A group of clinics needs a hand rehabilitation exoskeleton for patients who cannot move their right hand after a stroke or surgery. A therapist puts it on. It then opens and closes the fingers and thumb repeatedly, any digit alone or all together, while the patient sits or lies away from a wall socket. A natural curl from straight to fist is enough. Each joint must turn about its own centre, without dragging on the skin. Use is indoors and dry. One switch in reach of the other hand must cut power to all drives, and none may run while charging.

The maker is a small therapy-equipment firm with plastic printers, a small mill and lathe, and sheet-metal, sewing and electronics benches. Outside suppliers mould, cast, machine and assemble circuit boards.

| Item | Target or limit |
|---|---|
| Volume | 20 a year |
| Cost to make | €900 |
| Mass on the hand | 600 g at most |
| Length along the arm | 250 mm at most |
| Height above the back of the hand | 75 mm at most |
| Finger knuckle | 0 to 60° |
| Middle joint; thumb | at least 70°; 45° |
| Forced past straight | 5° at most |
| Torque at each knuckle | 0.25 N m for 1.5 s, 0.15 N m held |
| Fastest full stroke | 1 s |
| Load on the end of a digit | finger 5 N, thumb 20 N |
| Exercise per charge; peak power | 1 h; 20 W |

The reference hand is 94 mm across the knuckles, whose axes lie 10 to 12 mm under the skin. The thumb's widest joint is 21 mm.

| mm | Index | Middle | Ring | Little |
|---|---|---|---|---|
| Knuckle to next finger's | 25 | 24.5 | 24 | – |
| Knuckle to middle joint | 41 | 44 | 42.5 | 33 |
| Width, middle joint | 19 | 19.5 | 18.5 | 16 |
| Width, last joint | 16.6 | 17 | 16 | 14 |

The designer's answer:

**1. What the hand leaves me**

Everything for one finger must fit in a lane 24 mm wide, and the joint it turns about lies inside the finger. I design for three load cases: 0.25 N m of working torque, the motor at its stored ceiling, and that ceiling against a stiff middle joint.

**2. Turning about a point inside the finger**

- *Side hinges.* The bare index and middle fingers leave 25 − 9.5 − 9.75 = 5.75 mm for two hinges and their screws. At the knuckle the palm fills even that.
- *A curved rail.* At a radius of 20 mm, 70° of travel plus a 15 mm slider needs 39 mm of rail, which is longer than the little finger's 33 mm segment.
- *Double parallelogram.* Crossed bars above the finger turn a cuff about a point one bar pitch below the lowest pivots. Nothing sits beside the joint.

I take the parallelogram. A pitch of 23.5 mm puts the lowest pivots about 12 mm above the skin, with room for a ring and a saddle. The linkage's top stands 73 mm above the joint, or 61 to 63 mm above the skin.

**3. One motor for two joints**

Separate motors for the middle joints would add four drives of about 40 g each. That takes my 580 g estimate to 740 g, over the limit. One motor for all fingers could not exercise a digit alone.

So each digit has one motor, and each finger's middle joint follows its knuckle. A tail bar in the first stage keeps its direction while the first cuff turns. A 27.5 mm coupler from its tail swings the second stage's rocker, so that 60° at the knuckle gives 81 to 82° at the middle joint. The coupler is common; each finger's rocker has its own lug angle to suit the finger's length.

**4. Standing the motor up**

A metal-gear micro servo measures 22.8 × 12.2 × 28.5 mm. With its shaft across the finger, its 28.5 mm would not fit the 24 mm lane. With the shaft upright, housing and cover take 20 mm. A 10 mm crank then drives a 14 mm lever through a pushrod with a ball pivot at each end, because the two axes are crossed.

| | Needed | Available |
|---|---|---|
| Held | 0.15 N m | 0.15 × 1.37 = 0.21 N m |
| Moving, up to 2 s | 0.25 N m | 0.30 × 1.37 = 0.41 N m |
| Full stroke | 1 s | 91° at 440°/s = 0.21 s unloaded |

The ratio of 1.37 is the lowest, near mid-stroke; friction is not deducted. The servo's own bearings carry the crank.

**5. Bars that fold almost shut**

With the finger straight, parallel bars lie only 23.5 × sin 19° = 7.65 mm apart. That limits their width, so the long bars are 7.6 mm wide and the others 6.6 mm.

- A 3 × 6 mm ball bearing would leave 0.3 mm of wall in a 6.6 mm bar. I use shoulder screws 3 mm in diameter, greased, in holes reamed to 3.03 mm.
- The 10 mm shoulder spans two 4.7 mm layers and a 0.4 mm boss, and leaves 0.2 mm of end play. The nut seats on steel and clamps no plastic.
- A long bar's middle hole carries the knuckle's torque as bending: 250 N mm on 42 mm³ is 6 MPa. The offset between layers raises my estimate to 13 to 18 MPa, and the servo's ceiling against a locked middle joint raises it to 35. Printed PLA breaks at about 45, so the long bars are milled from aluminium, which bears ten times as much.

**6. Ends of travel that software cannot pass**

At 1.4° past straight the bars are 7.1 mm apart and meet edge to edge. At 60° a toe under each finger's crank meets a lug on the housing's roof, short of dead centre. The thumb's housing has a longer lug, which stops it at 50°. At 55° its tip would end only 2 mm short of the index finger's path, and play in that finger's cuff alone can use that up; 50° leaves about 6 mm. The servos also store the wearer's end angles and a 0.30 N m ceiling.

**7. Rings made to the wearer's measure**

Each bore is 1 mm wider than the joint that it passes. Ring walls are 1.6 mm at top and bottom but 1 mm at the sides, so neighbouring first rings pass with 2.5 to 3.8 mm between them. Underneath, the rings are swept back from the middle joint to leave its flesh room in the fist.

**8. Holding on, and where the electronics go**

An arched plate with a 3 mm foam liner spreads the reaction over the back of the hand. A 25 mm padded strap holds it down.

The plate's two strap bars bend across the printed layers. Plain, they would bear about 15 MPa at the ceiling, against 17, and if one snapped, the driven plate would come loose on the hand. So a 2 mm rod of spring wire runs through each bar and at least 8 mm into the plate at both ends. It takes about 60% of the bending, which leaves the plastic 6 MPa. If the plastic still cracks, the rod holds alone, at 600 MPa at most; such wire bears over 1,000.

A control box on the forearm would run five leads across the moving wrist. Mine hangs from the plate by a tongue, so no lead crosses a joint. The price is that it hampers bending the wrist back.

Five servos at their ceiling take 5 × 0.55 A × 6 V = 16.5 W, or about 18.3 W through a converter of 90% efficiency. The controller's 3.3 V × 0.4 A adds 1.3 W. Its regulator must be a switching one, as a linear one would draw 3.0 W and pass 20 W in all. The pack holds 7.4 V × 0.65 Ah = 4.8 Wh. An exercise at an estimated 3.5 W runs 1.4 h.

**9. Twenty sets a year**

There are 26 printed shapes, twelve of them set by the wearer's fingers. Even at €1,000 a mould, moulding would put €1,300 on each of a year's twenty sets. Filament printing needs no tooling and allows a new ring for each wearer.

The long bars are aluminium; the other links and the cuffs are PLA for stiffness. Parts beside warm servos or the battery are PETG, because PLA softens sooner.

**Making**

- Long bars: milled from aluminium; pivots reamed.
- Other bars and rockers: printed flat, so that the layers lie along the load; pivots reamed.
- Cuffs: printed to measure, then reamed.
- Housings: printed on the far wall, with the layers along the upright.
- Pushrods, couplers, cranks, covers, thumb plate, box and lid: printed; ball throats and pivots reamed.
- Plate: printed standing on its rear edge, for two smooth faces; holes for the strap rods reamed.
- Strap rods: cut from spring wire.
- Strap, hook tab, foam and film: cut flat. Board: etched and populated outside.
- Bought: servos, pivot screws and nuts, balls, inserts, battery, switch, charging socket, connectors and sleeves.

**Assembly and service**

1. Ream the pivots, melt in the inserts and glue the two strap rods into the plate from its front edge.
2. Slide each servo into its housing, screw its front tab from below, and fit the cover. Centre it, then fit horn and crank.
3. Build the linkage outward from the housing, greasing each pivot. Add the pushrod and check that the digit runs freely.
4. Screw the finger modules to the plate from below, and the thumb module to its own plate. Join the two plates and add the box.
5. Fit switch, socket, battery and board. Sleeve, tie and plug in the leads, and slide the lid shut.
6. Glue on the foam, thread and sew the strap, and store the wearer's limits.

For each new wearer, fit cuffs and coupled rockers to measure, and a new plate if the knuckles are spaced differently, store the new limits, renew the liner and check the long bars for play.

**Check against the brief**

| Target | Verdict |
|---|---|
| Volume, 20 a year | Met: no moulds |
| Cost, €900 | Not costed; served by printing, five motors and plain pivots, but 18 milled long bars and 71 ground shoulder screws a set add to it; to be priced before release |
| Mass, 600 g | To be tested: sum of estimates about 580 g, only 20 g under the limit, and the wider webs must fit in that |
| Length, 250 mm | Met: about 220 mm with the fingers straight, 240 mm at mid-stroke |
| Height, 75 mm | Met: up to 63 mm |
| Knuckle, middle joint, thumb | 60°, 81°, 50° by geometry; to be tested with play |
| Past straight, 5° | Not shown: 1.4° by geometry, but play may take it past 5° |
| Torque, 0.25 and 0.15 N m | To be tested: 0.41 and 0.21 N m calculated, before friction and with the middle joint free |
| Stroke, 1 s | 0.21 s unloaded; to be tested under load |
| End loads, 5 and 20 N | To be tested if only borne. Missed if driven: about 4.8 N and 0.41 / 0.023 = 18 N at the ceiling, so the 14 mm lever would have to grow; the buyer must say which |
| One hour; 20 W | To be tested: 1.4 h and 19.6 W calculated, before the controller's regulator loss |
| Stop switch; no drive while charging | To be tested: the switch is over the wrist, in reach of the other hand; by the board's circuit it cuts all servo power, and an adapter blocks the converter |
| Reference hand | Met: rings clear each joint by 1 mm |
| Own centres, no dragging | Not shown: knuckle centres lie up to 12.8 mm under the skin once the foam gives 1 mm, against 10 to 12; the liner's thickness must be matched to the hand |
| Put on by a therapist | To be tried: nine closed rings slide over the digits |

**Trade-offs, and risks still open**

- The folded bars bear 27 MPa at the servo's ceiling by my estimate, and 35 against a locked middle joint. In printed PLA a break would leave a sharp edge beside a finger that cannot pull away, so I accept about 51 g more for aluminium long bars. Their middle holes will wear, so they are replaceable.
- The first cuffs are the weak spot. Opening a fist at the ceiling against a locked middle joint puts an estimated 37 MPa on the web of a first cuff, against about 45 for printed PLA. A break there would leave the same sharp edge, so the web must be widened.
- I estimate 2 mm of play at a front cuff at mid-stroke and 5 mm with the finger straight. At 63 mm from the knuckle, 5 mm is 4.5°; were it all in the middle joint, 22 mm away, it would be 13°. How much of that adds to the 1.4° past straight has to be worked out; above 5° in all, the pivots need a closer fit. Under 5 N, bars all of PLA would give about 3 and 8 mm more; how much less they give with aluminium long bars is to be measured.
- At its stop the thumb's tip is still only about 6 mm short of the index finger's path. Whether 50° keeps them apart must be checked with all play taken up; 45° is enough.
- There is no brake and nothing is sealed.

**Open points**

One need is surely missed: first cuffs strong enough for the servo's ceiling. How wide their webs can be has to be worked out, for each finger and through the whole stroke, from the bars that pass beside them. The model that follows lacks the wider webs, and no patient may wear it until they are in.

design.py (build123d, millimetres) builds the pieces and their assembly, and ends with product, the parts list, where each made piece names the folder of its shop programs. Its other words: bodies: what moves as one, the first standing still; joins: how the copies of a body hold; joints: a tree, each at 0 in the pose drawn; flexible: thin and springy; stops: copies that meet at the end of a range; loops: pins that close a linkage; cables: drawn only; order: each copy with the way it comes from, and how far; show: about six seconds of the product at work; stands: false if it is held, hung or bolted down; mounted: what a wall, door or bench holds; yearly: how many are made in a year; spec: the ratings, loads, sizes and flows of such a product; drives: what moves each axis; tools: tool points with their payload. Part 1 of 2:

FILE: design.py
"""Hand rehabilitation exoskeleton for a right hand: five servo modules on a dorsal plate, and a control box over the wrist.

Each joint of a digit is carried by a double parallelogram, whose remote centre lies in the wearer's own joint.
x points to the wrist, y from the index to the little finger, z away from the back of the hand.
"""
import math
from collections import defaultdict, namedtuple

from build123d import *


# Linkage. Its pieces are drawn in side view: x to the wrist, y up, z toward the thumb.
PITCH = 23.5                    # between the holes of a bar
BAR_W, LONG_W, BAR_T = 6.6, 7.6, 4.7
EDGE = 0.3                      # chamfer on printed edges
THRUST_D, THRUST_T = 5.8, 0.4   # boss round each pivot of the far layer, on which the near layer runs
NEAR = THRUST_T / 2             # inner face of a layer
FACE = NEAR + BAR_T             # outer face of a layer
# A pivot is a shoulder screw, 3 mm down to 2.975. The flange of its nut seats on the shoulder's end, a ledge of 0.5,
# so the steel alone sets 0.2 of end play, and no plastic is pressed or clamped
SHOULDER_D, SHOULDER_L, PIVOT_THREAD = 3, 10, (2, 0.4, 4)
PIVOT_NUT = (4, 2.4, 1, 5.6, 0.6)       # flats, height, collar, flange and its thickness; its hexagon is smaller than an M3 nut's
PIVOT_D = 3.03                  # reamed H7 in both layers and greased: 0.03 to 0.065 of play
BALL_HOLE = 3.1                 # reamed, for the M3 screw of a pivot ball
MCP_UPRIGHT = 88.5              # fixed upright of the knuckle's stage, degrees from +x
OPEN = 19                       # fixed to moving upright with the finger straight; at 17.6 the bars meet
DROOP, THUMB_DROOP = 7, -9      # of the straight digit below its pushrod's level
DRIVE_LUG = (14, -30)           # radius, and angle from the bar
TAIL = (14, 160.5)
COUPLED_LUG_R, COUPLER_L, COUPLER_W = 12, 27.5, 7
COUPLER_STEPS, COUPLER_SCOOP = (12, 21.5), 10           # where it enters the near layer and leaves the far one; radius of its relief
MCP_RANGE, THUMB_RANGE = 60, 50         # each ends at a stop on the housing's roof
TAKE_UP = 1                     # a servo opens so far past straight, to take up the play

# Cuffs are printed to the wearer's measure, each ring about the line of its joints and 1 wider than the joint that it passes.
# These are for a hand 94 across the knuckles
# Knuckle to middle joint; first ring: bore, and heel from the knuckle; front ring: bore, and ends from the middle joint; coupled lug from its bar
Finger = namedtuple("Finger", "phalanx bore heel front_bore front_ring lug")
HAND = {"index": Finger(41, 20, -22, 17.6, (-33.5, -11), -64), "middle": Finger(44, 20.5, -22.5, 18, (-35, -11), -60),
        "ring": Finger(42.5, 19.5, -22.5, 17, (-33.5, -11), -62), "little": Finger(33, 17, -16, 15, (-28, -10), -71)}
THUMB_BORE, THUMB_RING = 22, (-34, -12)
CUFF_WALL, CUFF_SIDE, CUFF_ROUND = 1.6, 1, 0.4  # a ring is thinner at its sides, where its neighbour passes
PROXIMAL_SHORT, PROXIMAL_REAR = 5.5, -8.5       # the first ring ends so far short of the middle joint, and begins there
# Underneath, both rings are swept back from the middle joint, and leave the flesh of its crease 8 of room in the fist
PROXIMAL_RELIEF, FRONT_RELIEF, RELIEF_R = 5.5, 7, 15
SADDLE_DROP = 5.6               # a saddle's top below the cuff's lower pivot
WEB_FOOT, WEB_ANGLE = (0.5, 2), -40     # under a first cuff's rear upright: from so far ahead of the saddle's back and above the crown, to that angle on the pivot's boss
WINDOW_RIM = (3.6, 3)           # of an upright round its window: at the front, and above the saddle

# Micro servo on a serial bus, about the top of its boss
SERVO_L, SERVO_W, SERVO_H = 22.8, 12.2, 28.5
SERVO_REAR, BOSS_D, BOSS_H, GEAR_BUMP = 6, 11.8, 5.5, 1.5
TAB_SPAN, TAB_HOLES, TAB_Z, TAB_T = 32.2, 27.8, -10.5, 2
SERVO_MID = SERVO_REAR - SERVO_L / 2
LEAD_EXIT = -20.5
SERVO_RATED, SERVO_LIMIT = 0.15, 0.3        # N m: lasting, and the limit stored in it, two thirds of its stall
SPLINE_D, SPLINE_ROOT, SPLINE_H, SPLINE_TEETH = 4.8, 4.3, 3.5, 20
HORN_D, HORN_TOP, HORN_ARM_T, HORN_ARM_W, HORN_HOLE = 7, 4.6, 1.6, 3.6, 6.6

# Crank and pushrod
# 90 degrees of crank close the finger. The crank stands well off dead centre with the finger straight, where the folded bars bear most.
CRANK_R, CRANK_HUB, CRANK_ARM_W, CRANK_ARM_T = 10, 9.6, 7, 3.7
CRANK_BOTTOM, CRANK_TOP = 1.2, 9.3
CRANK_TAIL = (135, 9.3, 7.4, 6.2)       # angle from the arm, length, width, top
CRANK_SEAT = HORN_TOP + 1.4     # under the centre screw
TOE_ANGLES, TOE_RADII, TOE_BOTTOM = (155, 182), (6.4, 9), -1.3     # under the crank; it meets the stop with the finger closed
BALL_D, BALL_RISE, BALL_NECK, BALL_FLANGE = 4.8, 2.8, 3.8, (6.5, 0.5)       # pivot balls
BALL_TOP = BALL_RISE + 1.8
BALL_THROAT = 4.78              # reamed; a ball is pushed through it into its seat, and stays there
ROD = (48.5, 2.15, 3.2)
ROD_W, ROD_STEP = 7.2, (14.5, 17)
ROD_END = 5
FRONT_EYE = 8.6                 # across; 1.4 wider than the rod, for a wall of four beads round the ball's seat
EYE_IN, EYE_OUT = 1.8, 1.45     # of an eye, toward the ball's flange and toward the screw head

# Servo housing, about the knuckle's remote centre
SHAFT = (47.3, 2.5, 50)
TILT = 4                        # the plate, and with it a housing's foot, slopes down to the wrist
FOOT = Pos(0, 0, 20.4) * Rot(0, TILT, 0)
BASE, TOP = 15, 47.5            # before the foot is cut
HOUSING_FRONT, HOUSING_REAR, HOUSING_NEAR, HOUSING_FAR = 14, 63.5, -6, 11
BROW = (38.5, 20)               # the front slope: its foot's z, its top's x
NOSE_TOP, NOSE_TIP = 25.8, 5.2
HUMP = (22, 28, 37.5, 50.3)     # front, ridge, rear, top
STOP = (14.5, -2.8, 0.8)        # the crank's stop on the roof, from the shaft: rear, near side, top
FIT = 0.2                       # between printed faces that slide together
COVER_T, COVER_SKIN = 3, 1.4
COVER = [(21, 21), (60.5, 21), (60.5, TOP), (24.5, TOP), (18.5, 36), (18.5, 23.5), (21, 23.5)]
COVER_EAR = (55, 5.5, 1.6)      # laps over the roof's rear: its front, reach and height
COVER_SCREWS = [(23.5, 31), (57.3, 23.6)]
COVER_BOSS, COVER_SEAT = (4.8, 5), 9
SERVO_SCREW = (SHAFT[0] + SERVO_MID - TAB_HOLES / 2, SHAFT[1], SHAFT[2] + TAB_Z)     # through the front tab
MOUNTS = [(11.3, -1.5, 3), (46, 2.5, 4.4)]      # screws from below, on the foot: x, y and grip; the rear one ends 0.6 under the servo
MOUNT_INSERTS = (6, 4)                  # their lengths; the front one shows in the nose
KEY = (23, 2.5, 10, 13.4, 1.5)          # locating key, on the foot: x, y, length, width, height
LEAD_Z = 33.5
SLEEVE_W, SLEEVE_T, SLEEVE_WALL = 10.4, 3.4, 0.5
LEAD_SLOT = (11.4, 5)           # lets a servo's plug through
TIE_W, TIE_T, TIE_HEAD = 1.8, 0.8, 3.2
INSERT_D, SCREW_HOLE, PILOT_D = 4, 3.4, 1.9

# Their spacing is the wearer's, and leaves 2.5 or more between neighbouring rings, and 1 between neighbouring cranks and rods
FINGERS = {"index": ((-2.5, 2, 58.2), 1), "middle": ((-0.3, 27, 60), 1.5), "ring": ((5.1, 51.5, 56), 4), "little": ((11.5, 75.5, 46.5), 24.8)}
# The thumb closes toward the side of the index finger, as in holding a key: its tip ends about 6 short of the finger's path, its ring 12
THUMB, THUMB_FLEX = Pos(36, -36, 35.3) * Rot(61, 8.5, 33), 4.5

# Dorsal plate, about the front of its crest: an arch about a line along x; angles from the crest, toward the little finger.
# The back of the hand lies along it, with the knuckles' axes 11 to 11.7 under the liner (the little finger's 10), and 1 more as the foam gives.
PLATE = Pos(0, 0, 77.8) * Rot(0, TILT, 0)
ARCH_Y, ARCH_R, PLATE_T = 22, 122, 3
ARCH_Z = -ARCH_R
RIM_T = 4.4                     # of the strap bars and round the inserts; thickened underneath
ARCH_MID, RIM_MID = ARCH_R - PLATE_T / 2, ARCH_R - RIM_T / 2
THICK = (54, -14)               # from that x to the rear, and from the near edge to that angle
DECK = (56, 36, 3)              # carries the box's tongue: its front, width, and height above the crest
PEDESTAL_X, PEDESTAL_POCKETS = (4.5, 63.6), [(30, 41.5), (50.5, 61.8)]     # along a housing's foot
PLATE_EDGES = (-20.8, 37.2)
STRAP_BAR, STRAP_SLOT = 1.9, 3  # degrees of arch
STRAP_SLOTS = ((10.5, 42), (26.5, 52.5))        # near and far, along x, each behind a bridge 10 wide
STRAP_ROD, STRAP_ROD_X = (2, 50), (1, 17.7)     # steel in each strap bar: diameter and length; front ends, 1 inside the plate's edge
PLATE_REAR, PLATE_CORNER = 88.5, 5
PLATE_PLAN = [(0, -25), (PLATE_REAR, -25), (PLATE_REAR, 50), (76, 98), (16.7, 98), (16.7, 66), (8, 44), (0, 12)]
TAB_SCREWS, SPOT_FACE = ((59.5, -17.5), (79.5, -16.5)), 0.2      # x and angle
TAB_EDGES, TAB_PLAY, THUMB_TAB_T = (-38, -8), 0.05, 4
SEAT_T = MOUNTS[1][2]           # the rear screw's head lies flush with the seat's underside
TAB_PLAN = [(55, -6), (55, -22), (43.5, -44), (47, -47), (PLATE_REAR, -29), (PLATE_REAR, 3), (62, 3), (62, -6)]      # round the index finger's pedestal
SEAT = [(4, -7), (PEDESTAL_X[1], -7), (PEDESTAL_X[1], HOUSING_FAR), (9, HOUSING_FAR), (4, 5)]
LINER_EDGES, LINER_T, LINER_LAP = (-15.5, 31.5), 3, 1     # from slot to slot, and so far past the plate's front and rear edge
STRAP_W, STRAP_T, STRAP_LAP, STRAP_TAIL = 25, 1.5, 9, 32
STRAP_X, STRAP_WEB = (11, 27), 12               # its front edge at the near and the far slot, and in the web of the thumb
STRAP_SIDE, STRAP_UNDER = (-16, -30), (0, 70)   # it runs back between those heights, and under the palm between those y
PALM = [((0, -28), 15), ((75, -35.5), 15)]        # corners of the strap under the palm
STRAP_PAD_T, STRAP_PAD_ENDS = 3, 7              # foam round both corners and across the palm, and so far up each side
HOOK_TAB = (23, 26, 1, 2)       # width, length, thickness, corner radius

# Control box, about the middle of its lower front edge
ON_DECK = Pos(89.2, ARCH_Y, DECK[2])
BOX = PLATE * ON_DECK
BOX_L, BOX_W, BOX_H, BOX_R, WALL, FLOOR = 44, 68, 32, 5.5, 2, 1.6
BOX_BAND = (7, 0.3)             # a band round the top of the side walls: its height, and how far it stands proud
TONGUE, TONGUE_ROOT, TONGUE_SCREWS = (10.5, 33, 6), 2, [(-5, -8), (-5, 8)]
SILL = (4.4, 14.4)              # the front wall's thickness up to that height; it takes the tongue's moment to the side walls
LID_T, LID_LIP, LID_TONGUE, LID_SCREW = 1.6, 8.4, 0.8, (40, 27.3)
SLOT_Z, FRONT_SLOTS, NEAR_SLOT, FAR_SLOT = 25, (-22, 7, 22), 29.5, 14      # for the leads
WRIST_PAD = (42, 64, 8, 4)      # length, width, thickness, corner radius
BATTERY, BATTERY_X, BATTERY_PAD = (24, 48, 12), 16.7, (16, 40, 3, 2)
BATTERY_SHIELD = (*BATTERY[:2], 0.25, 2)       # between the cells and the pins under the board
BOARD, BOARD_R, BOARD_X, BOARD_Z = (36, 62.4, 1.6), 2, 21, 16
BOARD_HOLES = [(x, y) for x in (-14.5, 14.5) for y in (-28.2, 28.2)]
POST_D = 6
SWITCH_Y, JACK_Y, PANEL_Z, SWITCH_CUT = -11, 11, 9.4, (13.6, 8.8)   # in the rear wall
JACK_D, JACK_FLATS = 8, 7       # M8 x 0.75 with two flats

# Keyed JST sockets on the board: pitch, body's depth and height, pin row from the body's middle, hole, mated height
PH, XH = (2, 4.5, 6, 0.55, 0.75, 8), (2.5, 5.75, 7, 0.5, 1, 9.8)
SERVO_SOCKETS = {digit: (5.2, 9.4 * k, 90) for k, digit in enumerate(("thumb", "index", "middle", "ring", "little"), -2)}
SOCKETS = {"Servo": (PH, 3, list(SERVO_SOCKETS.values())), "Battery": (XH, 3, [(12.6, 0, 90)]),
           "Switch": (XH, 2, [(12.6, -15.5, 90)]), "Charger": (PH, 2, [(12.6, 21, 90)])}
WIRE_D, POWER_WIRE_D, PLUG_GRIP = 1.1, 1.4, 0.04       # AWG 26, and AWG 22 for 3 A

UP = (Align.CENTER, Align.CENTER, Align.MIN)
DOWN = (Align.CENTER, Align.CENTER, Align.MAX)
SIDE = Location(Plane.XZ)


# ---------------------------------------------------------------- geometry of the mechanism

def polar(radius, angle):
    return Vector(radius, 0).rotate(Axis.Z, angle)


def bearing(v):
    return math.degrees(math.atan2(v.Y, v.X))


def corner_angle(a, b, opposite):
    """The angle between sides a and b of a triangle."""
    return math.degrees(math.acos((a * a + b * b - opposite * opposite) / (2 * a * b)))


def knuckle_rocker(flex):
    """Pivot and direction of the drive rocker, in side view."""
    return polar(2 * PITCH, MCP_UPRIGHT), MCP_UPRIGHT + OPEN + flex


def pip_upright(finger):
    """The fixed upright of stage two leans so that the one coupler holds a finger of any length straight."""
    pin = tail_pin(0) - polar(-finger.phalanx, DROOP)
    lug = Vector(2 * PITCH, 0) + polar(COUPLED_LUG_R, OPEN + finger.lug)
    return bearing(pin) + corner_angle(pin.length, lug.length, COUPLER_L) - bearing(lug)


def tail_pin(flex):
    return polar(2 * PITCH, MCP_UPRIGHT + OPEN + flex) + polar(TAIL[0], MCP_UPRIGHT + TAIL[1])


def coupler_ends(finger, flex):
    """The pivot of the coupled rocker, its lug, and the pin of the tail bar, in side view."""
    pivot, pin = polar(-finger.phalanx, DROOP + flex) + polar(2 * PITCH, pip_upright(finger) + flex), tail_pin(flex)
    return pivot, pivot + polar(COUPLED_LUG_R, bearing(pin - pivot) + corner_angle(COUPLED_LUG_R, (pin - pivot).length, COUPLER_L)), pin


def pip_flexion(finger, flex):
    """What the coupler makes of the knuckle's flexion: 60 degrees there give 81 to 82 at the middle joint."""
    pivot, lug, _ = coupler_ends(finger, flex)
    return (bearing(lug - pivot) - finger.lug - pip_upright(finger) - OPEN - flex + 180) % 360 - 180


def front_ball(flex):
    pivot, direction = knuckle_rocker(flex)
    lug = pivot + polar(DRIVE_LUG[0], direction + DRIVE_LUG[1])
    return Vector(lug.X, -FACE - BALL_RISE, lug.Y)


def crank_angle(flex):
    """Direction of the crank, seen from above, at that flexion of the knuckle."""
    reach = front_ball(flex) - Vector(SHAFT) - Vector(0, 0, CRANK_TOP + BALL_RISE)
    plan = math.sqrt(Vector(ROD).length ** 2 - reach.Z ** 2)
    return bearing(reach) % 360 + corner_angle(CRANK_R, math.hypot(reach.X, reach.Y), plan)


def on_arch(angle, radius=ARCH_MID):
    """A point (y, z) of the plate's cross-section."""
    return Vector(ARCH_Y, ARCH_Z) + polar(radius, 90 - angle)


def arch_place(x, angle, radius):
    """A place on the arch, with z pointing out of it."""
    return Pos(x, ARCH_Y, ARCH_Z) * Rot(-angle, 0, 0) * Pos(0, 0, radius)


def rounded(points, radius=BAR_W / 2):
    """The outline round circles at two points, or at the corners of a polygon."""
    with BuildSketch() as outline:
        if len(points) == 2:
            a, b = map(Vector, points)
            with Locations((a + b) / 2):
                SlotCenterToCenter((b - a).length, 2 * radius, rotation=bearing(b - a))
        else:
            Polygon(*points, align=None)
            offset(amount=radius)
    return outline.sketch


def arch_band(edges, inner, outer):
    """A piece of the arch's cross-section, with square ends."""
    with BuildSketch() as band:
        with BuildLine():
            arcs = [CenterArc((ARCH_Y, ARCH_Z), r, 90 - edges[1], edges[1] - edges[0]) for r in (inner, outer)]
            for end in (0, 1):
                Line(arcs[0] @ end, arcs[1] @ end)
        make_face()
    return band.sketch


def break_flat_edges(part):
    faces = part.faces().filter_by(Plane.XY).sort_by(Axis.Z)
    return [edge for face in (faces[0], faces[-1]) for edge in face.edges()]


def pivot_mouths(part, facing=(0, 0, 1)):
    """Of each pivot hole the rim that faces so, where its screw enters. It takes a lead-in; the other rim stays square, and bears."""
    facing = Vector(facing)
    rims = [rim for rim in part.edges().filter_by(GeomType.CIRCLE) if round(2 * rim.radius, 2) in (PIVOT_D, BALL_HOLE) and abs(rim.normal().dot(facing)) > 0.99]
    return [rim for rim in rims if any((rim.arc_center - other.arc_center).normalized().dot(facing) > 0.9999 for other in rims if other.arc_center != rim.arc_center)]


def thrust_boss():
    with BuildPart() as boss:
        Cone(THRUST_D / 2, THRUST_D / 2 - THRUST_T, THRUST_T, align=UP)
    return boss.part


# ---------------------------------------------------------------- bars

def bar_holes(pitches, lug=None):
    return [Vector(k * PITCH, 0) for k in range(pitches + 1)] + ([polar(*lug)] if lug else [])


def flat_bar(pitches, far=False, lug=None, root=None, lug_hole=None):
    """A bar along x, with a hole at each pitch; a lug is blended into it between its first hole and root.
    A bar of the far layer has a boss at each pivot."""
    holes = bar_holes(pitches, lug)
    with BuildPart() as bar:
        with BuildSketch():
            add(rounded([holes[0], holes[pitches]], (LONG_W if pitches > 1 else BAR_W) / 2))
            if lug:
                add(rounded([holes[0], holes[-1]] + ([Vector(root, 0)] if root else [])))
        extrude(amount=BAR_T)
        chamfer(break_flat_edges(bar), EDGE)
        if far:
            with Locations(*[spot + (0, 0, BAR_T) for spot in holes]):
                add(thrust_boss())
        with Locations(*holes):
            Hole(PIVOT_D / 2)
        if lug_hole:
            with Locations(holes[-1]):
                Hole(lug_hole / 2)
        chamfer(pivot_mouths(bar), EDGE)
    return bar.part


def make_long_bar():
    return flat_bar(2)


def make_far_long_bar():
    return flat_bar(2, far=True)


def make_short_bar():
    return flat_bar(1, far=True)


def make_tail_bar():
    return flat_bar(1, far=True, lug=TAIL)


def make_drive_rocker():
    return flat_bar(1, lug=DRIVE_LUG, root=10.5, lug_hole=BALL_HOLE)


def coupled_rocker(finger):
    """Its lug is set for the finger's length, so that every middle joint closes as far."""
    return flat_bar(1, lug=(COUPLED_LUG_R, finger.lug), root=9.5)


def make_coupled_rocker():
    return coupled_rocker(HAND["index"])


def make_middle_coupled_rocker():
    return coupled_rocker(HAND["middle"])


def make_ring_coupled_rocker():
    return coupled_rocker(HAND["ring"])


def make_little_coupled_rocker():
    return coupled_rocker(HAND["little"])


def make_coupler():
    """Steps from the far layer, behind the coupled rocker, to the near layer, in front of the tail bar."""
    fists = [coupler_ends(finger, MCP_RANGE) for finger in HAND.values()]
    closed = polar(COUPLED_LUG_R, -min((pivot - lug).get_angle(pin - lug) for pivot, lug, pin in fists))
    step, back = COUPLER_STEPS
    with BuildPart() as coupler:
        with BuildSketch():
            add(rounded([(0, 0), (COUPLER_L, 0)], COUPLER_W / 2))
            # a shallow scoop, 1.3 deep, passes the rocker's pivot with the finger closed
            with Locations(closed + (0, BAR_W / 2 + 0.4 - COUPLER_SCOOP)):
                Circle(COUPLER_SCOOP, mode=Mode.SUBTRACT)
        extrude(amount=FACE, both=True)
        with BuildSketch(Plane.XZ) as steps:
            Polygon((-5, -NEAR), (step - 1, -NEAR), (step + 3, FACE), (-5, FACE), align=None)
            Polygon((back - 2, -FACE), (COUPLER_L + 5, -FACE), (COUPLER_L + 5, NEAR), (back + 0.5, NEAR), align=None)
            fillet([corner for corner in steps.vertices() if 0 < corner.X < COUPLER_L and abs(corner.Y) < BAR_T], 1.5)
        extrude(amount=COUPLER_W, both=True, mode=Mode.SUBTRACT)
        with Locations((0, 0, -NEAR)):
            add(thrust_boss())
        with Locations((0, 0), (COUPLER_L, 0)):
            Hole(PIVOT_D / 2)
        chamfer(pivot_mouths(coupler), EDGE)
    return coupler.part


# ---------------------------------------------------------------- cuffs

def upright(centre, angle):
    return [centre + polar(k * PITCH, angle) for k in (1, 2)]


def cuff_pivots(fixed, droop=DROOP):
    """Where a cuff hangs on the stage whose fixed upright has that angle, about the stage's remote centre."""
    return upright(Vector(), fixed + OPEN - droop)


def horn_pivots(finger):
    return upright(Vector(-finger.phalanx, 0), pip_upright(finger) - DROOP)


def cuff_ring(bore, front, rear, front_relief=0.0, rear_relief=0.0, heel=None):
    """A ring with round edges about the x axis. A relief sweeps an end back by so much from half its height down; a heel slants all of its rear."""
    high = bore / 2 + CUFF_WALL
    with BuildPart() as ring:
        with BuildSketch(Plane.YZ.offset(front)):
            Ellipse(high, bore / 2 + CUFF_SIDE)
            Circle(bore / 2, mode=Mode.SUBTRACT)
        extrude(amount=rear - front + 1)
        split(bisect_by=Plane((rear, high, 0), z_dir=(2 * high, (heel or rear) - rear, 0)), keep=Keep.BOTTOM)
        for end, relief in ((front, front_relief), (rear, -rear_relief)):
            if relief:
                with BuildSketch():
                    with BuildLine():
                        FilletPolyline((end, high), (end, 0), (end + 1.1 * relief, -1.1 * high), radius=RELIEF_R)
                        Polyline((end + 1.1 * relief, -1.1 * high), (end - relief, -1.1 * high), (end - relief, high), (end, high))
                    make_face()
                extrude(amount=high, both=True, mode=Mode.SUBTRACT)
        fillet([edge for edge in ring.edges() if edge.bounding_box().size.Y > 0.01], CUFF_ROUND)
    return ring.part


def proximal_cuff(finger):
    """Its rear upright ends stage one; its horn is the fixed upright of stage two. The heel clears the web of the finger."""
    rear, horn = cuff_pivots(MCP_UPRIGHT), horn_pivots(finger)
    crown, top, nose = finger.bore / 2 + 0.1, rear[0].Y - SADDLE_DROP, PROXIMAL_SHORT - finger.phalanx
    front, back = nose + 0.6, PROXIMAL_REAR - 1.5
    with BuildPart() as cuff:
        with BuildSketch():
            Polygon((front, crown - 2), (back - 2, crown - 2), (back + 3, top), (front, top), align=None)
        extrude(amount=FACE, both=True)
        Cylinder(finger.bore / 2 + 0.1, 2 * finger.phalanx, rotation=(0, 90, 0), mode=Mode.SUBTRACT)
        add(cuff_ring(finger.bore, nose, PROXIMAL_REAR, PROXIMAL_RELIEF, heel=finger.heel))
        with BuildSketch(Plane.XY.offset(NEAR)):
            add(rounded(rear))
            with BuildSketch() as web:      # blended into the saddle
                Polygon((-20, top), (back - WEB_FOOT[0], crown + WEB_FOOT[1]), rear[0] + polar(BAR_W / 2 - 0.1, WEB_ANGLE), rear[0],
                        (rear[1] + rear[0]) / 2, (-10, top + 4), align=None)
                fillet(web.vertices().sort_by_distance((-10, top + 4))[0], 6)
        extrude(amount=BAR_T)
        with BuildSketch(Plane.XY.offset(-FACE)):
            add(rounded(horn))
            Polygon(horn[0] + polar(BAR_W / 2 - 0.1, 235), (front, crown + 3), (front + 9, top), (front + 4, top + 9),
                    horn[1] + polar(BAR_W / 2 - 0.1, 20), horn[1], horn[0], align=None)
        extrude(amount=BAR_T)
        with Locations(*rear):
            Hole(PIVOT_D / 2)
        with Locations(*[spot - (0, 0, NEAR) for spot in horn]):
            add(thrust_boss())
            Hole(PIVOT_D / 2)
        chamfer(pivot_mouths(cuff), EDGE)
    return cuff.part


def end_cuff(bore, ring, fixed, droop=DROOP, relief=0.0):
    """A ring under a windowed upright, which ends the stage whose fixed upright has that angle."""
    low, high = cuff_pivots(fixed, droop)
    crown, top = bore / 2 + 0.1, low.Y - SADDLE_DROP
    foot, back = Vector(ring[0] + 1, top), Vector(ring[1] - 1, crown)
    shoulder = high + polar(BAR_W / 2 - 0.1, bearing(high - foot) + 80)
    up_front, up_rear = (shoulder - foot).normalized(), (high - low).normalized()
    with BuildPart() as cuff:
        with BuildSketch():
            Polygon((ring[0] + 0.6, crown - 2), back - (0, 2), (back.X, top), foot, align=None)
        extrude(amount=FACE, both=True)
        Cylinder(crown, -2 * ring[0], rotation=(0, 90, 0), mode=Mode.SUBTRACT)
        add(cuff_ring(bore, *ring, rear_relief=relief))
        with BuildSketch(Plane.XY.offset(NEAR)):
            add(rounded([low, high]))
            Polygon(foot, back, low + polar(BAR_W / 2 - 0.1, -55), low, high, shoulder, align=None)
            with BuildSketch(mode=Mode.SUBTRACT) as window:
                sill = top + WINDOW_RIM[1]
                first = foot + up_front * (WINDOW_RIM[1] / up_front.Y) + (WINDOW_RIM[0], 0)
                second = low + up_rear * ((sill - low.Y) / up_rear.Y) - (BAR_W / 2 + WINDOW_RIM[0], 0)
                peak = Axis(first, up_front).intersect(Axis(second, up_rear))
                Polygon(first, second, peak, align=None)
                fillet(window.vertices(), 0.6)
        extrude(amount=BAR_T)
        with Locations(low, high):
            Hole(PIVOT_D / 2)
        chamfer(pivot_mouths(cuff), EDGE)
    return cuff.part


def front_cuff(finger):
    return end_cuff(finger.front_bore, finger.front_ring, pip_upright(finger), relief=FRONT_RELIEF)


def make_proximal_cuff():
    return proximal_cuff(HAND["index"])


def make_middle_proximal_cuff():
    return proximal_cuff(HAND["middle"])


def make_ring_proximal_cuff():
    return proximal_cuff(HAND["ring"])


def make_little_proximal_cuff():
    return proximal_cuff(HAND["little"])


def make_front_cuff():
    return front_cuff(HAND["index"])


def make_middle_front_cuff():
    return front_cuff(HAND["middle"])


def make_ring_front_cuff():
    return front_cuff(HAND["ring"])


def make_little_front_cuff():
    return front_cuff(HAND["little"])


def make_thumb_cuff():
    return end_cuff(THUMB_BORE, THUMB_RING, MCP_UPRIGHT, THUMB_DROOP)


# ---------------------------------------------------------------- crank and pushrod

def horn_outline(play=0.0):
    with BuildSketch() as outline:
        Circle(HORN_D / 2 + play)
        add(rounded([(0, 0), polar(HORN_HOLE - 0.3, CRANK_TAIL[0])], HORN_ARM_W / 2 + play))
    return outline.sketch


def make_crank():
    """Sits over the servo's horn, which keys it; its arm points along x."""
    angle, length, width, top = CRANK_TAIL
    with BuildPart() as crank:
        with BuildSketch(Plane.XY.offset(CRANK_BOTTOM)):
            Circle(CRANK_HUB / 2)
        extrude(amount=CRANK_TOP - CRANK_BOTTOM)
        with BuildSketch(Plane.XY.offset(CRANK_TOP)):
            lean = math.degrees(math.acos((CRANK_HUB - CRANK_ARM_W) / 2 / CRANK_R))
            tip = Vector(CRANK_R, 0)
            Polygon(polar(CRANK_HUB / 2, -lean), tip + polar(CRANK_ARM_W / 2, -lean), tip + polar(CRANK_ARM_W / 2, lean), polar(CRANK_HUB / 2, lean), align=None)
            with Locations(tip):
                Circle(CRANK_ARM_W / 2)
        extrude(amount=-CRANK_ARM_T)
        with BuildSketch(Plane.XY.offset(CRANK_BOTTOM)):
            with Locations(polar(length / 2, angle)):
                RectangleRounded(length, width, 1.6, rotation=angle)
        extrude(amount=top - CRANK_BOTTOM)
        with BuildSketch(Plane.XY.offset(CRANK_BOTTOM)) as toe:
            Circle(TOE_RADII[1])
            Polygon((0, 0), *[polar(2 * TOE_RADII[1], side) for side in TOE_ANGLES], align=None, mode=Mode.INTERSECT)
        extrude(amount=HORN_TOP - CRANK_BOTTOM)
        with BuildSketch(Plane.XY.offset(CRANK_BOTTOM)):
            add(toe.sketch_local)
            Circle(TOE_RADII[0], mode=Mode.SUBTRACT)
        extrude(amount=TOE_BOTTOM - CRANK_BOTTOM)
        extrude(horn_outline(0.1), amount=HORN_TOP, mode=Mode.SUBTRACT)
        with Locations((0, 0, CRANK_TOP)):
            CounterBoreHole(1.1, 2.2, CRANK_TOP - CRANK_SEAT)
        with Locations((CRANK_R, 0)):
            Hole(BALL_HOLE / 2)
        with Locations(polar(HORN_HOLE, angle)):
            Hole(1)
        chamfer(pivot_mouths(crank), EDGE)
    return crank.part


def ball_seat():
    """The room for a pivot ball: a sphere, with a throat toward the ball's flange, at -z, and a lip toward the screw head."""
    r, throat = BALL_D / 2 + 0.1, BALL_THROAT / 2
    with BuildPart() as seat:
        with BuildSketch(Plane.XZ):
            with BuildLine():
                lip, neck = (math.sqrt(r * r - EYE_OUT ** 2), EYE_OUT), (throat, -math.sqrt(r * r - throat * throat))
                Polyline(lip, (lip[0], 4), (0, 4), (0, -4), (throat + EDGE, -4), (throat + EDGE, -EYE_IN), (throat, EDGE - EYE_IN), neck)
                RadiusArc(neck, lip, -r)
            make_face()
        revolve(axis=Axis.Z)
    return seat.part


def make_pushrod():
    """Origin in the front ball, whose screw lies along y; the rear ball's screw stands along z."""
    x, y, z = ROD
    eye, nose = ROD_W / 2, FRONT_EYE / 2
    end = x + ROD_END - eye
    with BuildPart() as rod:
        with BuildSketch(Plane.XZ):
            Circle(nose)
            Polygon((0, -nose), (9, -1.2), (x - 14, z - 3), (x - 8, z - EYE_IN), (x + ROD_END, z - EYE_IN), (x + ROD_END, z + EYE_OUT), (x - 8, z + EYE_OUT), (0, nose), align=None)
        extrude(amount=ROD_W, both=True)
        with BuildSketch():
            Polygon((-nose, -EYE_OUT), (end, -EYE_OUT), (end, y + eye), (ROD_STEP[1], y + eye), (ROD_STEP[0], EYE_IN), (-nose, EYE_IN), align=None)
            with Locations((end, y)):
                Circle(eye)
        extrude(amount=2 * ROD_W, both=True, mode=Mode.INTERSECT)
        with Locations(SIDE, Pos(ROD)):
            add(ball_seat(), mode=Mode.SUBTRACT)
    return rod.part


# ---------------------------------------------------------------- servo housing

def servo_window(play):
    """The servo's side view with its tabs."""
    x, z = SHAFT[0] + SERVO_MID, SHAFT[2]
    with BuildSketch() as window:
        with Locations((x, z - SERVO_H - play)):
            Rectangle(SERVO_L + 2 * play, SERVO_H - BOSS_H + GEAR_BUMP + 2 * play, align=(Align.CENTER, Align.MIN))
        with Locations((x, z + TAB_Z + (TAB_T - FIT) / 2)):
            Rectangle(TAB_SPAN + 2 * play, TAB_T + 2 * play - FIT)
    return window.sketch


def across(y):
    """A sketch plane at that y, with x to the wrist and z up; it extrudes toward the thumb."""
    return Plane.XZ.offset(-y)


def sleeve_section(more):
    with BuildSketch() as section:
        SlotOverall(SLEEVE_W + 2 * more, SLEEVE_T + 2 * more)
    return section.sketch


def lead_slot():
    with BuildSketch() as slot:
        SlotOverall(*LEAD_SLOT)
    return slot.sketch


def servo_housing(closed):
    """The servo slides in from the thumb's side; the nose carries the fixed upright of stage one. The crank is stopped at that flexion of the knuckle."""
    width = HOUSING_FAR - HOUSING_NEAR
    low, high = upright(Vector(), MCP_UPRIGHT)
    pocket_floor = SHAFT[1] + SERVO_W / 2 + FIT
    with BuildPart() as housing:
        with BuildSketch(across(HOUSING_FAR)):
            Polygon((HOUSING_FRONT, BASE), (HOUSING_REAR, BASE), (HOUSING_REAR, TOP - 1.5), (HOUSING_REAR - 1.5, TOP), (BROW[1], TOP), (HOUSING_FRONT, BROW[0]), align=None)
        extrude(amount=width)
        fillet([edge for edge in housing.faces().sort_by(Axis.Y)[-1].edges() if edge.center().Z > BASE], 1.2)
        for front, z, inset in ((HUMP[0], TOP, 0), (HUMP[1], HUMP[3], 0.7)):
            with BuildSketch(Plane.XY.offset(z)):
                with Locations(((front + HUMP[2] - inset) / 2, SHAFT[1] - 0.4)):
                    RectangleRounded(HUMP[2] - inset - front, 15 - 2 * inset, 3 - inset)
        loft()
        with BuildSketch(Plane.XY.offset(TOP)):
            add(rounded([(HUMP[2], SHAFT[1]), SHAFT[:2]], 6.8))
            with Locations(SHAFT[:2]):
                Circle(7.2)
            with Locations((SHAFT[0], SHAFT[1] - 4)):
                Rectangle(60, 20, align=(Align.CENTER, Align.MIN), mode=Mode.INTERSECT)
        extrude(amount=0.8)
        # the stop for the crank's toe
        for z, slope in ((TOP, 0), (SHAFT[2] + STOP[2], 3)):
            with BuildSketch(Plane((*SHAFT[:2], z))):
                face = polar(1, crank_angle(closed) + TOE_ANGLES[0])
                Polygon(face * (TOE_RADII[0] + 0.1), (TOE_RADII[0] + 0.4, STOP[1]), (STOP[0] - slope, STOP[1]), face * (STOP[0] - slope), align=None)
        loft()
        with BuildSketch(Plane.XY.offset(BASE)):
            Polygon((HOUSING_FRONT, HOUSING_NEAR), (HOUSING_FRONT, 7), (NOSE_TIP, 5.5), (NOSE_TIP, -1), (11, HOUSING_NEAR), align=None)
        extrude(amount=NOSE_TOP - BASE)
        with BuildSketch(across(FACE)):
            add(rounded([low, high]))
            Polygon(low + polar(BAR_W / 2 - 0.1, 290), (PEDESTAL_X[0], BASE + 4.7), (HOUSING_FRONT + 1, BASE + 4.7), (HOUSING_FRONT + 1, NOSE_TOP + 3),
                    high + polar(BAR_W / 2, 30), high, low, align=None)
        extrude(amount=BAR_T)
        with Locations(FOOT * Pos(PEDESTAL_X[0] - 1.5, 0)):
            Box(HOUSING_REAR, 2 * width, BASE, align=(Align.MIN, Align.CENTER, Align.MAX), mode=Mode.SUBTRACT)
        with Locations(*[SIDE * Pos(spot.X, spot.Y, -NEAR) for spot in (low, high)]):
            add(thrust_boss())
            Hole(PIVOT_D / 2)
        chamfer(pivot_mouths(housing, (0, -1, 0)), EDGE)
        # servo pocket with its lead-in, room for the lead under the rear tab's shelf, and the slot for the servo's boss
        extrude(across(HOUSING_NEAR) * servo_window(FIT + EDGE), amount=-EDGE, taper=45, mode=Mode.SUBTRACT)
        with BuildSketch(across(pocket_floor)):
            add(servo_window(FIT))
            with Locations((SHAFT[0] + SERVO_REAR, SHAFT[2] + LEAD_EXIT - 2.3)):
                Rectangle(6.2, 10, align=Align.MIN)
        extrude(amount=width, mode=Mode.SUBTRACT)
        with BuildSketch(Plane.XY.offset(TOP - 3)):
            add(rounded([SHAFT[:2], (SHAFT[0], HOUSING_NEAR - 2)], BOSS_D / 2 + FIT))
        extrude(amount=6, mode=Mode.SUBTRACT)
        extrude(Plane((HOUSING_REAR, SHAFT[1], LEAD_Z), (0, 0, 1), (-1, 0, 0)) * lead_slot(), amount=4.5, mode=Mode.SUBTRACT)
        # a screw, reached from below, draws the servo's front tab against the roof
        with Locations(SERVO_SCREW):
            Cylinder(2.4, SERVO_H, align=DOWN, mode=Mode.SUBTRACT)
            Cylinder(PILOT_D / 2, TAB_T + 5.1, align=UP, mode=Mode.SUBTRACT)
        # hollow from below, with a socket for the plate's key
        front, wall, floor = KEY[0] - KEY[2] / 2, SHAFT[0] + SERVO_MID - SERVO_L / 2 - FIT, SHAFT[2] - SERVO_H - FIT
        with Locations(FOOT * Pos(KEY[:2])):
            Box(KEY[2] + FIT, KEY[3] + FIT, 3, align=UP, mode=Mode.SUBTRACT)
        with BuildSketch(across(KEY[1] + (KEY[3] + FIT) / 2)):
            Polygon((front, floor), (wall, floor), (wall, SERVO_SCREW[2] - FIT), (24, SERVO_SCREW[2] - FIT),
                    (24, TOP - 1.8), (BROW[1] + 1.1, TOP - 1.8), (HOUSING_FRONT + 1.9, BROW[0] - 0.6), (HOUSING_FRONT + 1.9, NOSE_TOP + 4), (front, NOSE_TOP), align=None)
            for start, end in ((wall, MOUNTS[1][0] - INSERT_D), (MOUNTS[1][0] + INSERT_D + 0.3, HOUSING_REAR - 2)):
                Polygon((start, BASE), (end, BASE), (end, floor), (start, floor), align=None)
            with Locations(*COVER_SCREWS):
                Circle(COVER_BOSS[0] / 2 + 1.6, mode=Mode.SUBTRACT)
        extrude(amount=KEY[3] + FIT, mode=Mode.SUBTRACT)
        # cover screws from the far side; sockets for the cover's bosses
        with Locations(*[Pos(x, HOUSING_FAR, z) * Rot(-90, 0, 0) for x, z in COVER_SCREWS]):
            CounterBoreHole(1.25, 2.3, HOUSING_FAR - COVER_SEAT, width)
        with BuildSketch(across(HOUSING_NEAR + COVER_BOSS[1])):
            with Locations(*COVER_SCREWS):
                Circle(COVER_BOSS[0] / 2 + 0.15)
        extrude(amount=COVER_BOSS[1], mode=Mode.SUBTRACT)
        # two inserts from below
        with Locations(*[FOOT * Pos(x, y) for x, y, _ in MOUNTS]):
            Hole(INSERT_D / 2, max(MOUNT_INSERTS) + 0.5)
    return housing.part


def make_servo_housing():
    return servo_housing(MCP_RANGE)


def make_thumb_housing():
    """Its longer lug stops the thumb short of the index finger."""
    return servo_housing(THUMB_RANGE)


def make_servo_cover():
    """Shuts the servo in: a rib steadies its side, and a tongue fills the slot in the roof."""
    skin, reach = HOUSING_NEAR - COVER_T + COVER_SKIN, SHAFT[1] - SERVO_W / 2 - 0.1
    roof = SHAFT[2] - BOSS_H + GEAR_BUMP + FIT
    with BuildPart() as cover:
        with BuildSketch(across(HOUSING_NEAR)):
            Polygon(*COVER, align=None)
        extrude(amount=COVER_T)
        chamfer(cover.faces().sort_by(Axis.Y)[0].edges(), 0.6)
        with BuildSketch(across(HOUSING_NEAR)):     # hollow inside a rim
            Polygon(*COVER, align=None)
            offset(amount=-1.8, kind=Kind.INTERSECTION)
        extrude(amount=COVER_T - COVER_SKIN, mode=Mode.SUBTRACT)
        with BuildSketch(across(skin)):
            with Locations((SHAFT[0] + SERVO_MID, SHAFT[2] - SERVO_H + 12.5)):
                RectangleRounded(SERVO_L - 1, 19, 2)
                RectangleRounded(SERVO_L - 3.6, 16.4, 1, mode=Mode.SUBTRACT)
        extrude(amount=skin - reach)
        with BuildSketch(across(skin)):
            with Locations(*COVER_SCREWS):
                Circle(COVER_BOSS[0] / 2)
        extrude(amount=skin - HOUSING_NEAR - COVER_BOSS[1])
        with BuildSketch(across(HOUSING_NEAR - COVER_T + 0.6)):
            front, rear, height = COVER_EAR[0], COVER[2][0] - 0.6, TOP + COVER_EAR[2]
            Polygon((front, TOP), (rear, TOP), (rear, height), (front + COVER_EAR[2], height), align=None)
        extrude(amount=-COVER_EAR[1])
        with Locations((front, HOUSING_NEAR, TOP)):     # the ear clears the roof
            Box(rear - front, COVER_EAR[1], FIT, align=Align.MIN, mode=Mode.SUBTRACT)
        with BuildSketch(Plane.XY.offset(roof)):
            with Locations((SHAFT[0], HOUSING_NEAR)):
                Rectangle(BOSS_D, 4.5, align=(Align.CENTER, Align.MIN))
            with Locations(SHAFT[:2]):
                Circle(BOSS_D / 2 + FIT, mode=Mode.SUBTRACT)
        extrude(amount=TOP - roof)
        with Locations(*[Pos(x, HOUSING_NEAR + COVER_BOSS[1], z) * Rot(-90, 0, 0) for x, z in COVER_SCREWS]):
            Hole(PILOT_D / 2, COVER_BOSS[1] + COVER_T - 0.6)
    return cover.part


# ---------------------------------------------------------------- plates

def module_key():
    with BuildPart() as key:
        with BuildSketch():
            with Locations(KEY[:2]):
                RectangleRounded(KEY[2], KEY[3], 1.5)
        extrude(amount=KEY[4])
        chamfer(key.faces().sort_by(Axis.Z)[-1].edges(), EDGE)
    return key.part


def mount_holes():
    """Countersunk from below for ISO 10642 M3, with a well down to the plate's underside."""
    with BuildPart() as holes:
        with Locations(*[(x, y, -grip) for x, y, grip in MOUNTS]):
            Cylinder(SCREW_HOLE / 2, SEAT_T + 1, align=UP)
            Cone(3.36, SCREW_HOLE / 2, 3.36 - SCREW_HOLE / 2, align=UP)
            Cylinder(3.36, 20, align=DOWN)
    return holes.part


def under_arch(radius, length=220):
    return Pos(0, ARCH_Y, ARCH_Z) * Rot(0, 90, 0) * Cylinder(radius, length, mode=Mode.PRIVATE)


def strap_bars():
    """For each side of the plate: the angles of the round edges, from the plate's edge inward."""
    return [(edge, edge + way * STRAP_BAR, edge + way * (STRAP_BAR + STRAP_SLOT)) for edge, way in zip(PLATE_EDGES, (1, -1))]


def strap_rod_places():
    """The front ends of the rods in the strap bars, with z pointing out of the plate's front edge."""
    spots = [on_arch((edge + bar) / 2, RIM_MID) for edge, bar, _ in strap_bars()]
    return [Pos(front, spot.X, spot.Y) * Rot(0, -90, 0) for front, spot in zip(STRAP_ROD_X, spots)]


def plate_plan(lap=0.0):
    with BuildSketch() as plan:
        Polygon(*PLATE_PLAN, align=None)
        fillet(plan.vertices(), PLATE_CORNER)
        if lap:
            offset(amount=lap)
    return plan.sketch


def make_dorsal_plate():
    """Its underside is one smooth arch, which the liner covers, but for the thicker strap bars and the rim round the inserts; all else that stiffens it stands on top."""
    feet = [PLATE.inverse() * Pos(centre) * FOOT for centre, _ in FINGERS.values()]
    middle, width = (HOUSING_NEAR + HOUSING_FAR) / 2, HOUSING_FAR - HOUSING_NEAR
    with BuildPart() as plate:
        with BuildSketch(Plane.YZ):
            add(arch_band(PLATE_EDGES, ARCH_R - PLATE_T, ARCH_R))
            for edge, bar, _ in strap_bars():
                add(arch_band(sorted((edge, bar)), ARCH_R - RIM_T, ARCH_R))
                with Locations(on_arch(edge, RIM_MID), on_arch(bar, RIM_MID)):
                    Circle(RIM_T / 2)
        extrude(amount=100, both=True)
        extrude(Plane.YZ.offset(THICK[0]) * arch_band((PLATE_EDGES[0], THICK[1]), ARCH_R - RIM_T, ARCH_MID), amount=50, dir=(1, 0, 0))
        # slots for 25 mm hook-and-loop strap, with round edges
        for (_, bar, rim), (start, end) in zip(strap_bars(), STRAP_SLOTS):
            with BuildSketch(Plane.YZ.offset(start)):
                add(arch_band(sorted((bar, rim)), ARCH_R - RIM_T - 1, ARCH_R + 1))
                with Locations(on_arch(bar, RIM_MID)):
                    Circle(RIM_T / 2, mode=Mode.SUBTRACT)
                with Locations(on_arch(rim)):
                    Circle(PLATE_T / 2, mode=Mode.SUBTRACT)
            extrude(amount=end - start, mode=Mode.SUBTRACT)
        # a pedestal for each finger module, and the deck for the box's tongue
        with BuildPart():
            with BuildSketch(*feet):
                with Locations((sum(PEDESTAL_X) / 2, middle)):
                    RectangleRounded(PEDESTAL_X[1] - PEDESTAL_X[0], width, 1.2)
            extrude(amount=-20)
            with Locations((DECK[0], ARCH_Y, DECK[2])):
                Box(PLATE_REAR, DECK[1], 2 * DECK[2], align=(Align.MIN, Align.CENTER, Align.MAX))
            add(under_arch(ARCH_MID, 400), mode=Mode.SUBTRACT)
        with Locations(*[foot * Pos(0, middle) for foot in feet]):
            Box(PEDESTAL_X[1] + 2 * FIT, width + 2 * FIT, 10, align=(Align.MIN, Align.CENTER, Align.MIN), mode=Mode.SUBTRACT)
        with Locations(*feet):
            add(module_key())
        extrude(plate_plan(), amount=ARCH_R, both=True, mode=Mode.INTERSECT)
        with BuildPart(mode=Mode.SUBTRACT):     # the pedestals are hollow under their housings
            with BuildSketch(*feet):
                for start, end in PEDESTAL_POCKETS:
                    with Locations(((start + end) / 2, middle)):
                        RectangleRounded(end - start, KEY[3], 1.5)
            extrude(amount=-20)
            add(under_arch(ARCH_R), mode=Mode.SUBTRACT)
        with Locations(*feet):
            add(mount_holes(), mode=Mode.SUBTRACT)
        with Locations(*[ON_DECK * Pos(x, y) for x, y in TONGUE_SCREWS], *[arch_place(*spot, ARCH_R) for spot in TAB_SCREWS]):
            Hole(INSERT_D / 2, 10)
        with Locations(*[place * Pos(0, 0, 2) for place in strap_rod_places()]):
            Hole(STRAP_ROD[0] / 2, STRAP_ROD[1] + 2)
    return plate.part

def thumb_seat():
    with BuildSketch() as seat:
        Polygon(*SEAT, align=None)
        fillet(seat.vertices(), 2.5)
    return seat.sketch


def thumb_tab():
    """The tab that lies on the dorsal plate's flank and carries its arch on, out to the thumb; in the plate's coordinates."""
    with BuildPart() as tab:
        # a wedge carries the seat's rear corner, which stands above the tab
        extrude(PLATE.inverse() * THUMB * FOOT * Pos(0, 0, -SEAT_T) * thumb_seat(), amount=30, dir=(0, 0, -1))
        add(under_arch(ARCH_R + THUMB_TAB_T / 2), mode=Mode.SUBTRACT)
        extrude(Plane.YZ * arch_band(TAB_EDGES, ARCH_R + TAB_PLAY, ARCH_R + THUMB_TAB_T), amount=100)
        with BuildSketch() as plan:
            Polygon(*TAB_PLAN, align=None)
            fillet(plan.vertices(), 2.5)
        extrude(amount=ARCH_R, both=True, mode=Mode.INTERSECT)
    return tab.part


def make_thumb_plate():
    """The seat of the thumb module with its tab, about the module's foot."""
    flank = (THUMB * FOOT).inverse() * PLATE
    with BuildPart() as plate:
        extrude(thumb_seat(), amount=SEAT_T, dir=(0, 0, -1))
        add(flank * thumb_tab())
        split(bisect_by=Plane.XY, keep=Keep.BOTTOM)
        add(module_key())
        add(mount_holes(), mode=Mode.SUBTRACT)
        with Locations(*[flank * arch_place(*spot, ARCH_R + THUMB_TAB_T - SPOT_FACE) for spot in TAB_SCREWS]):
            Hole(SCREW_HOLE / 2, 5)
            Cylinder(3.1, 8, align=UP, mode=Mode.SUBTRACT)
    return plate.part


# ---------------------------------------------------------------- foam and strap

def make_plate_liner():
    """Covers all that the hand can meet, screws and edges too, and is peeled off and renewed for each wearer."""
    radii = (ARCH_R - PLATE_T - LINER_T, ARCH_R - PLATE_T)
    with BuildPart() as liner:
        extrude(Plane.YZ * arch_band(LINER_EDGES, *radii), amount=100, both=True)
        # it stops at the thick rim that holds the thumb plate's inserts, and stands proud of it
        extrude(Plane.YZ.offset(THICK[0] - LINER_LAP) * arch_band((PLATE_EDGES[0], THICK[1] + FIT), radii[0] - 1, ARCH_R), amount=50, dir=(1, 0, 0), mode=Mode.SUBTRACT)
        extrude(plate_plan(LINER_LAP), amount=ARCH_R, both=True, mode=Mode.INTERSECT)
    return liner.part


def flat_pad(length, width, thickness, radius):
    with BuildPart() as pad:
        with BuildSketch():
            RectangleRounded(length, width, radius)
        extrude(amount=thickness)
    return pad.part


def make_wrist_pad():
    return flat_pad(*WRIST_PAD)


def make_battery_pad():
    return flat_pad(*BATTERY_PAD)


def make_battery_shield():
    return flat_pad(*BATTERY_SHIELD)


def make_hook_tab():
    return flat_pad(*HOOK_TAB)


def strap_run():
    """The strap's middle line in (y, z): its start, its heading there, and each (straight, bend, radius) in turn. Both its faces are loop pile.
     The other end goes out
    through its slot and round the bar, and the hook tab that is sewn to it is pressed down on the strap's outside, where the other hand can pull it open."""
    r, seam, lap = (RIM_T + STRAP_T) / 2, STRAP_T + 0.1, STRAP_T + HOOK_TAB[2]
    (near_edge, near_bar, _), (far_edge, far_bar, _) = ([on_arch(angle, RIM_MID) for angle in side] for side in strap_bars())
    (first, small), (second, large) = [(Vector(centre), size) for centre, size in PALM]
    # the circles that it passes, each with a negative radius if it turns right there
    wheels = [(near_bar, r), (near_edge, r), (first, small), (second, large), (far_bar, -r), (far_edge, -r), (second, -large - lap), (first, -small - lap)]
    runs = []
    for (a, ra), (b, rb) in zip(wheels, wheels[1:]):
        span = (b - a).length
        runs.append((math.sqrt(span ** 2 - (rb - ra) ** 2), bearing(b - a) - math.degrees(math.asin((rb - ra) / span))))
    bends = [(after[1] - before[1]) % math.copysign(360, size) for before, after, (_, size) in zip(runs, runs[1:], wheels[1:])]
    under = (2 * r * math.cos(math.radians(bends[0])) - seam) / math.sin(math.radians(bends[0]))
    steps = [(STRAP_LAP, -bends[0], r), (runs[0][0] + under, 180, r)]
    steps += [(run[0], bend, abs(size)) for run, bend, (_, size) in zip(runs, bends, wheels[1:])] + [(STRAP_TAIL, 0, 0)]
    turn = near_edge + polar(under, runs[0][1]) + polar(2 * r, runs[0][1] + 90)
    return turn + polar(r, runs[1][1] - 90) + polar(STRAP_LAP, runs[1][1]), runs[1][1] + 180, steps


def strap_pad_run():
    """The middle line of the pad, which lies inside the strap from before its first corner under the palm to past its second."""
    (_, first_bend, first_r), (under, second_bend, second_r) = strap_run()[2][3:5]
    (first, _), (second, _) = PALM
    inside = (STRAP_T + STRAP_PAD_T) / 2
    heading = bearing(Vector(second) - Vector(first)) - first_bend
    start = Vector(first) + polar(first_r - inside, heading - 90) - polar(STRAP_PAD_ENDS, heading)
    return start, heading, [(STRAP_PAD_ENDS, first_bend, first_r - inside), (under, second_bend, second_r - inside), (STRAP_PAD_ENDS, 0, 0)]


def strap_face(run, aside):
    """One face of the strap or its pad, so far to the left of its middle line."""
    point, heading, steps = run
    point += polar(aside, heading + 90)
    with BuildLine() as line:
        for length, bend, radius in steps:
            point = Line(point, point + polar(length, heading)) @ 1
            if bend:
                point, heading = JernArc(point, polar(1, heading), radius - aside * math.copysign(1, bend), bend) @ 1, heading + bend
    return line.wire()


def strap_edges(y, z):
    """Where the strap's two edges lie along x. It keeps its width, and runs back down the web of the thumb and under the palm, behind the closing fingers."""
    if y <= STRAP_UNDER[0]:
        value, (start, end), slot = z, STRAP_SIDE, STRAP_X[0]
    else:
        value, (end, start), slot = y, STRAP_UNDER, STRAP_X[1]
    front = slot + (STRAP_WEB - slot) * min(max((value - start) / (end - start), 0), 1)
    return front, front + STRAP_W


def hook_tab_place():
    """On the inside of the strap's tail."""
    face = strap_face(strap_run(), -STRAP_T / 2)
    along, inward = face % 1, (face % 1).rotate(Axis.Z, -90)
    middle = face @ 1 - along * (STRAP_TAIL / 2 + 1)
    slant = math.degrees(math.atan2(STRAP_X[1] - STRAP_WEB, STRAP_UNDER[1] - STRAP_UNDER[0]))
    return Location(Plane((strap_edges(middle.X, middle.Y)[0] + STRAP_W / 2, middle.X, middle.Y), (1, 0, 0), (0, inward.X, inward.Y))) * Rot(0, 0, -slant)


def strap_band(run, thickness):
    faces = [strap_face(run, side * thickness / 2) for side in (-1, 1)]
    with BuildPart() as band:
        with BuildSketch(Plane.YZ):
            with BuildLine():
                add(faces)
                for end in (0, 1):
                    Line(faces[0] @ end, faces[1] @ end)
            make_face()
        extrude(amount=STRAP_X[1] + STRAP_W + 1)
        with BuildPart(mode=Mode.INTERSECT):
            with BuildSketch(across(STRAP_UNDER[0])):
                front, rear = zip(*[[(x, z) for x in strap_edges(-ARCH_R, z)] for z in (ARCH_Z, *reversed(STRAP_SIDE), ARCH_R)])
                Polygon(*rear, *reversed(front), align=None)
            extrude(amount=ARCH_R)
            with BuildSketch(Plane.XY.offset(ARCH_Z)):
                front, rear = zip(*[[(x, y) for x in strap_edges(y, ARCH_Z)] for y in (*STRAP_UNDER, ARCH_Y + ARCH_R)])
                Polygon(*rear, *reversed(front), align=None)
            extrude(amount=2 * ARCH_R)
    return band.part


def make_palm_strap():
    return strap_band(strap_run(), STRAP_T)


def make_strap_pad():
    return strap_band(strap_pad_run(), STRAP_PAD_T)


# ---------------------------------------------------------------- control box

def box_outline(inset):
    with BuildSketch() as outline:
        with Locations((inset, 0)):
            Rectangle(BOX_L - inset, BOX_W - 2 * inset, align=(Align.MIN, Align.CENTER))
        fillet(outline.vertices().group_by(Axis.X)[0], BOX_R - inset)
    return outline.sketch


def lid_dovetail(play):
    """The lid's cross-section (y, z) with its two tongues."""
    half, low = BOX_W / 2 - WALL - play, BOX_H - LID_T
    with BuildSketch() as section:
        Polygon((half + LID_TONGUE, low), (half + LID_TONGUE, low + 0.3), (half, low + 0.3 + LID_TONGUE), (-half, low + 0.3 + LID_TONGUE),
                (-half - LID_TONGUE, low + 0.3), (-half - LID_TONGUE, low), align=None)
    return section.sketch


def jack_section(play):
    """Its flats key the socket in the wall."""
    with BuildSketch() as section:
        Circle(JACK_D / 2 + play)
        Rectangle(JACK_FLATS + 2 * play, 2 * JACK_D, mode=Mode.INTERSECT)
    return section.sketch


SLOTS = [Plane((0, y, SLOT_Z), (0, 1, 0), (1, 0, 0)) for y in FRONT_SLOTS] + [
    Plane((FAR_SLOT, BOX_W / 2, SLOT_Z), (1, 0, 0), (0, -1, 0)), Plane((NEAR_SLOT, -BOX_W / 2, SLOT_Z), (-1, 0, 0), (0, 1, 0))]
LID_SCREWS = [Pos(LID_SCREW[0], side * BOX_W / 2, LID_SCREW[1]) * Rot(-90 * side, 0, 0) for side in (-1, 1)]
POSTS = [(BOARD_X + x, y) for x, y in BOARD_HOLES]


def make_control_box():
    with BuildPart() as box:
        extrude(box_outline(0), amount=BOX_H)
        with BuildSketch(Plane.XY.offset(FLOOR)):
            add(box_outline(WALL))
            with Locations((BOX_L, 0)):
                Rectangle(2 * WALL, BOX_W, mode=Mode.SUBTRACT)
        extrude(amount=BOX_H, mode=Mode.SUBTRACT)
        with Locations(*[(0, side * BOX_W / 2) for side in (-1, 1)]):
            Box(2 * BOX_L, 2 * BOX_BAND[1], BOX_H - BOX_BAND[0], align=UP, mode=Mode.SUBTRACT)
        # the rear wall stops under the lid's lip, and the lid slides in two grooves
        with Locations((BOX_L, 0, BOX_H - LID_LIP - FIT)):
            Box(4 * WALL, BOX_W - 2 * WALL, BOX_H, align=UP, mode=Mode.SUBTRACT)
        with BuildSketch(Plane.YZ.offset(BOX_R + 1)):
            add(lid_dovetail(0))
        extrude(amount=BOX_L, mode=Mode.SUBTRACT)
        with BuildSketch() as tongue:
            with Locations((WALL, 0)):
                Rectangle(TONGUE[0] + WALL, TONGUE[1], align=(Align.MAX, Align.CENTER))
            fillet(tongue.vertices().group_by(Axis.X)[0], 4)
            with Locations(*TONGUE_SCREWS):
                Circle(SCREW_HOLE / 2, mode=Mode.SUBTRACT)
        extrude(amount=TONGUE[2])
        roots = [edge for edge in box.edges() if abs(edge.center().X) < 0.01 and 0 < edge.center().Z <= TONGUE[2] + 0.01 and abs(edge.center().Y) <= TONGUE[1] / 2 + 0.01]
        fillet(roots, TONGUE_ROOT)
        with BuildSketch():
            add(box_outline(WALL / 2))
            Rectangle(2 * SILL[0], BOX_W, mode=Mode.INTERSECT)
        extrude(amount=SILL[1])
        # posts for the board, and a fence behind the battery
        with BuildSketch(Plane.XY.offset(FLOOR)):
            for x, y in POSTS:
                add(rounded([(x, y), (x, math.copysign(BOX_W / 2 - POST_D / 2 - 1, y))], POST_D / 2))
        extrude(amount=BOARD_Z - FLOOR)
        with Locations(*[(x, y, BOARD_Z) for x, y in POSTS]):
            Hole(PILOT_D / 2, 9)
        with Locations(*[(BATTERY_X + BATTERY[0] / 2 + 1.1, y, FLOOR) for y in (-22, 0, 22)]):
            Box(1.6, 4, 8, align=UP)
        for slot in SLOTS:
            extrude(slot * lead_slot(), amount=WALL + 1, mode=Mode.SUBTRACT)
        with Locations(*LID_SCREWS):
            Hole(SCREW_HOLE / 2, WALL + 1)
        # cut-outs for a KCD11 rocker and an M8 charging socket
        with BuildSketch(Plane.YZ.offset(BOX_L)):
            with Locations((SWITCH_Y, PANEL_Z)):
                Rectangle(*SWITCH_CUT)
            with Locations((JACK_Y, PANEL_Z)):
                add(jack_section(FIT / 2))
        extrude(amount=-WALL, mode=Mode.SUBTRACT)
    return box.part
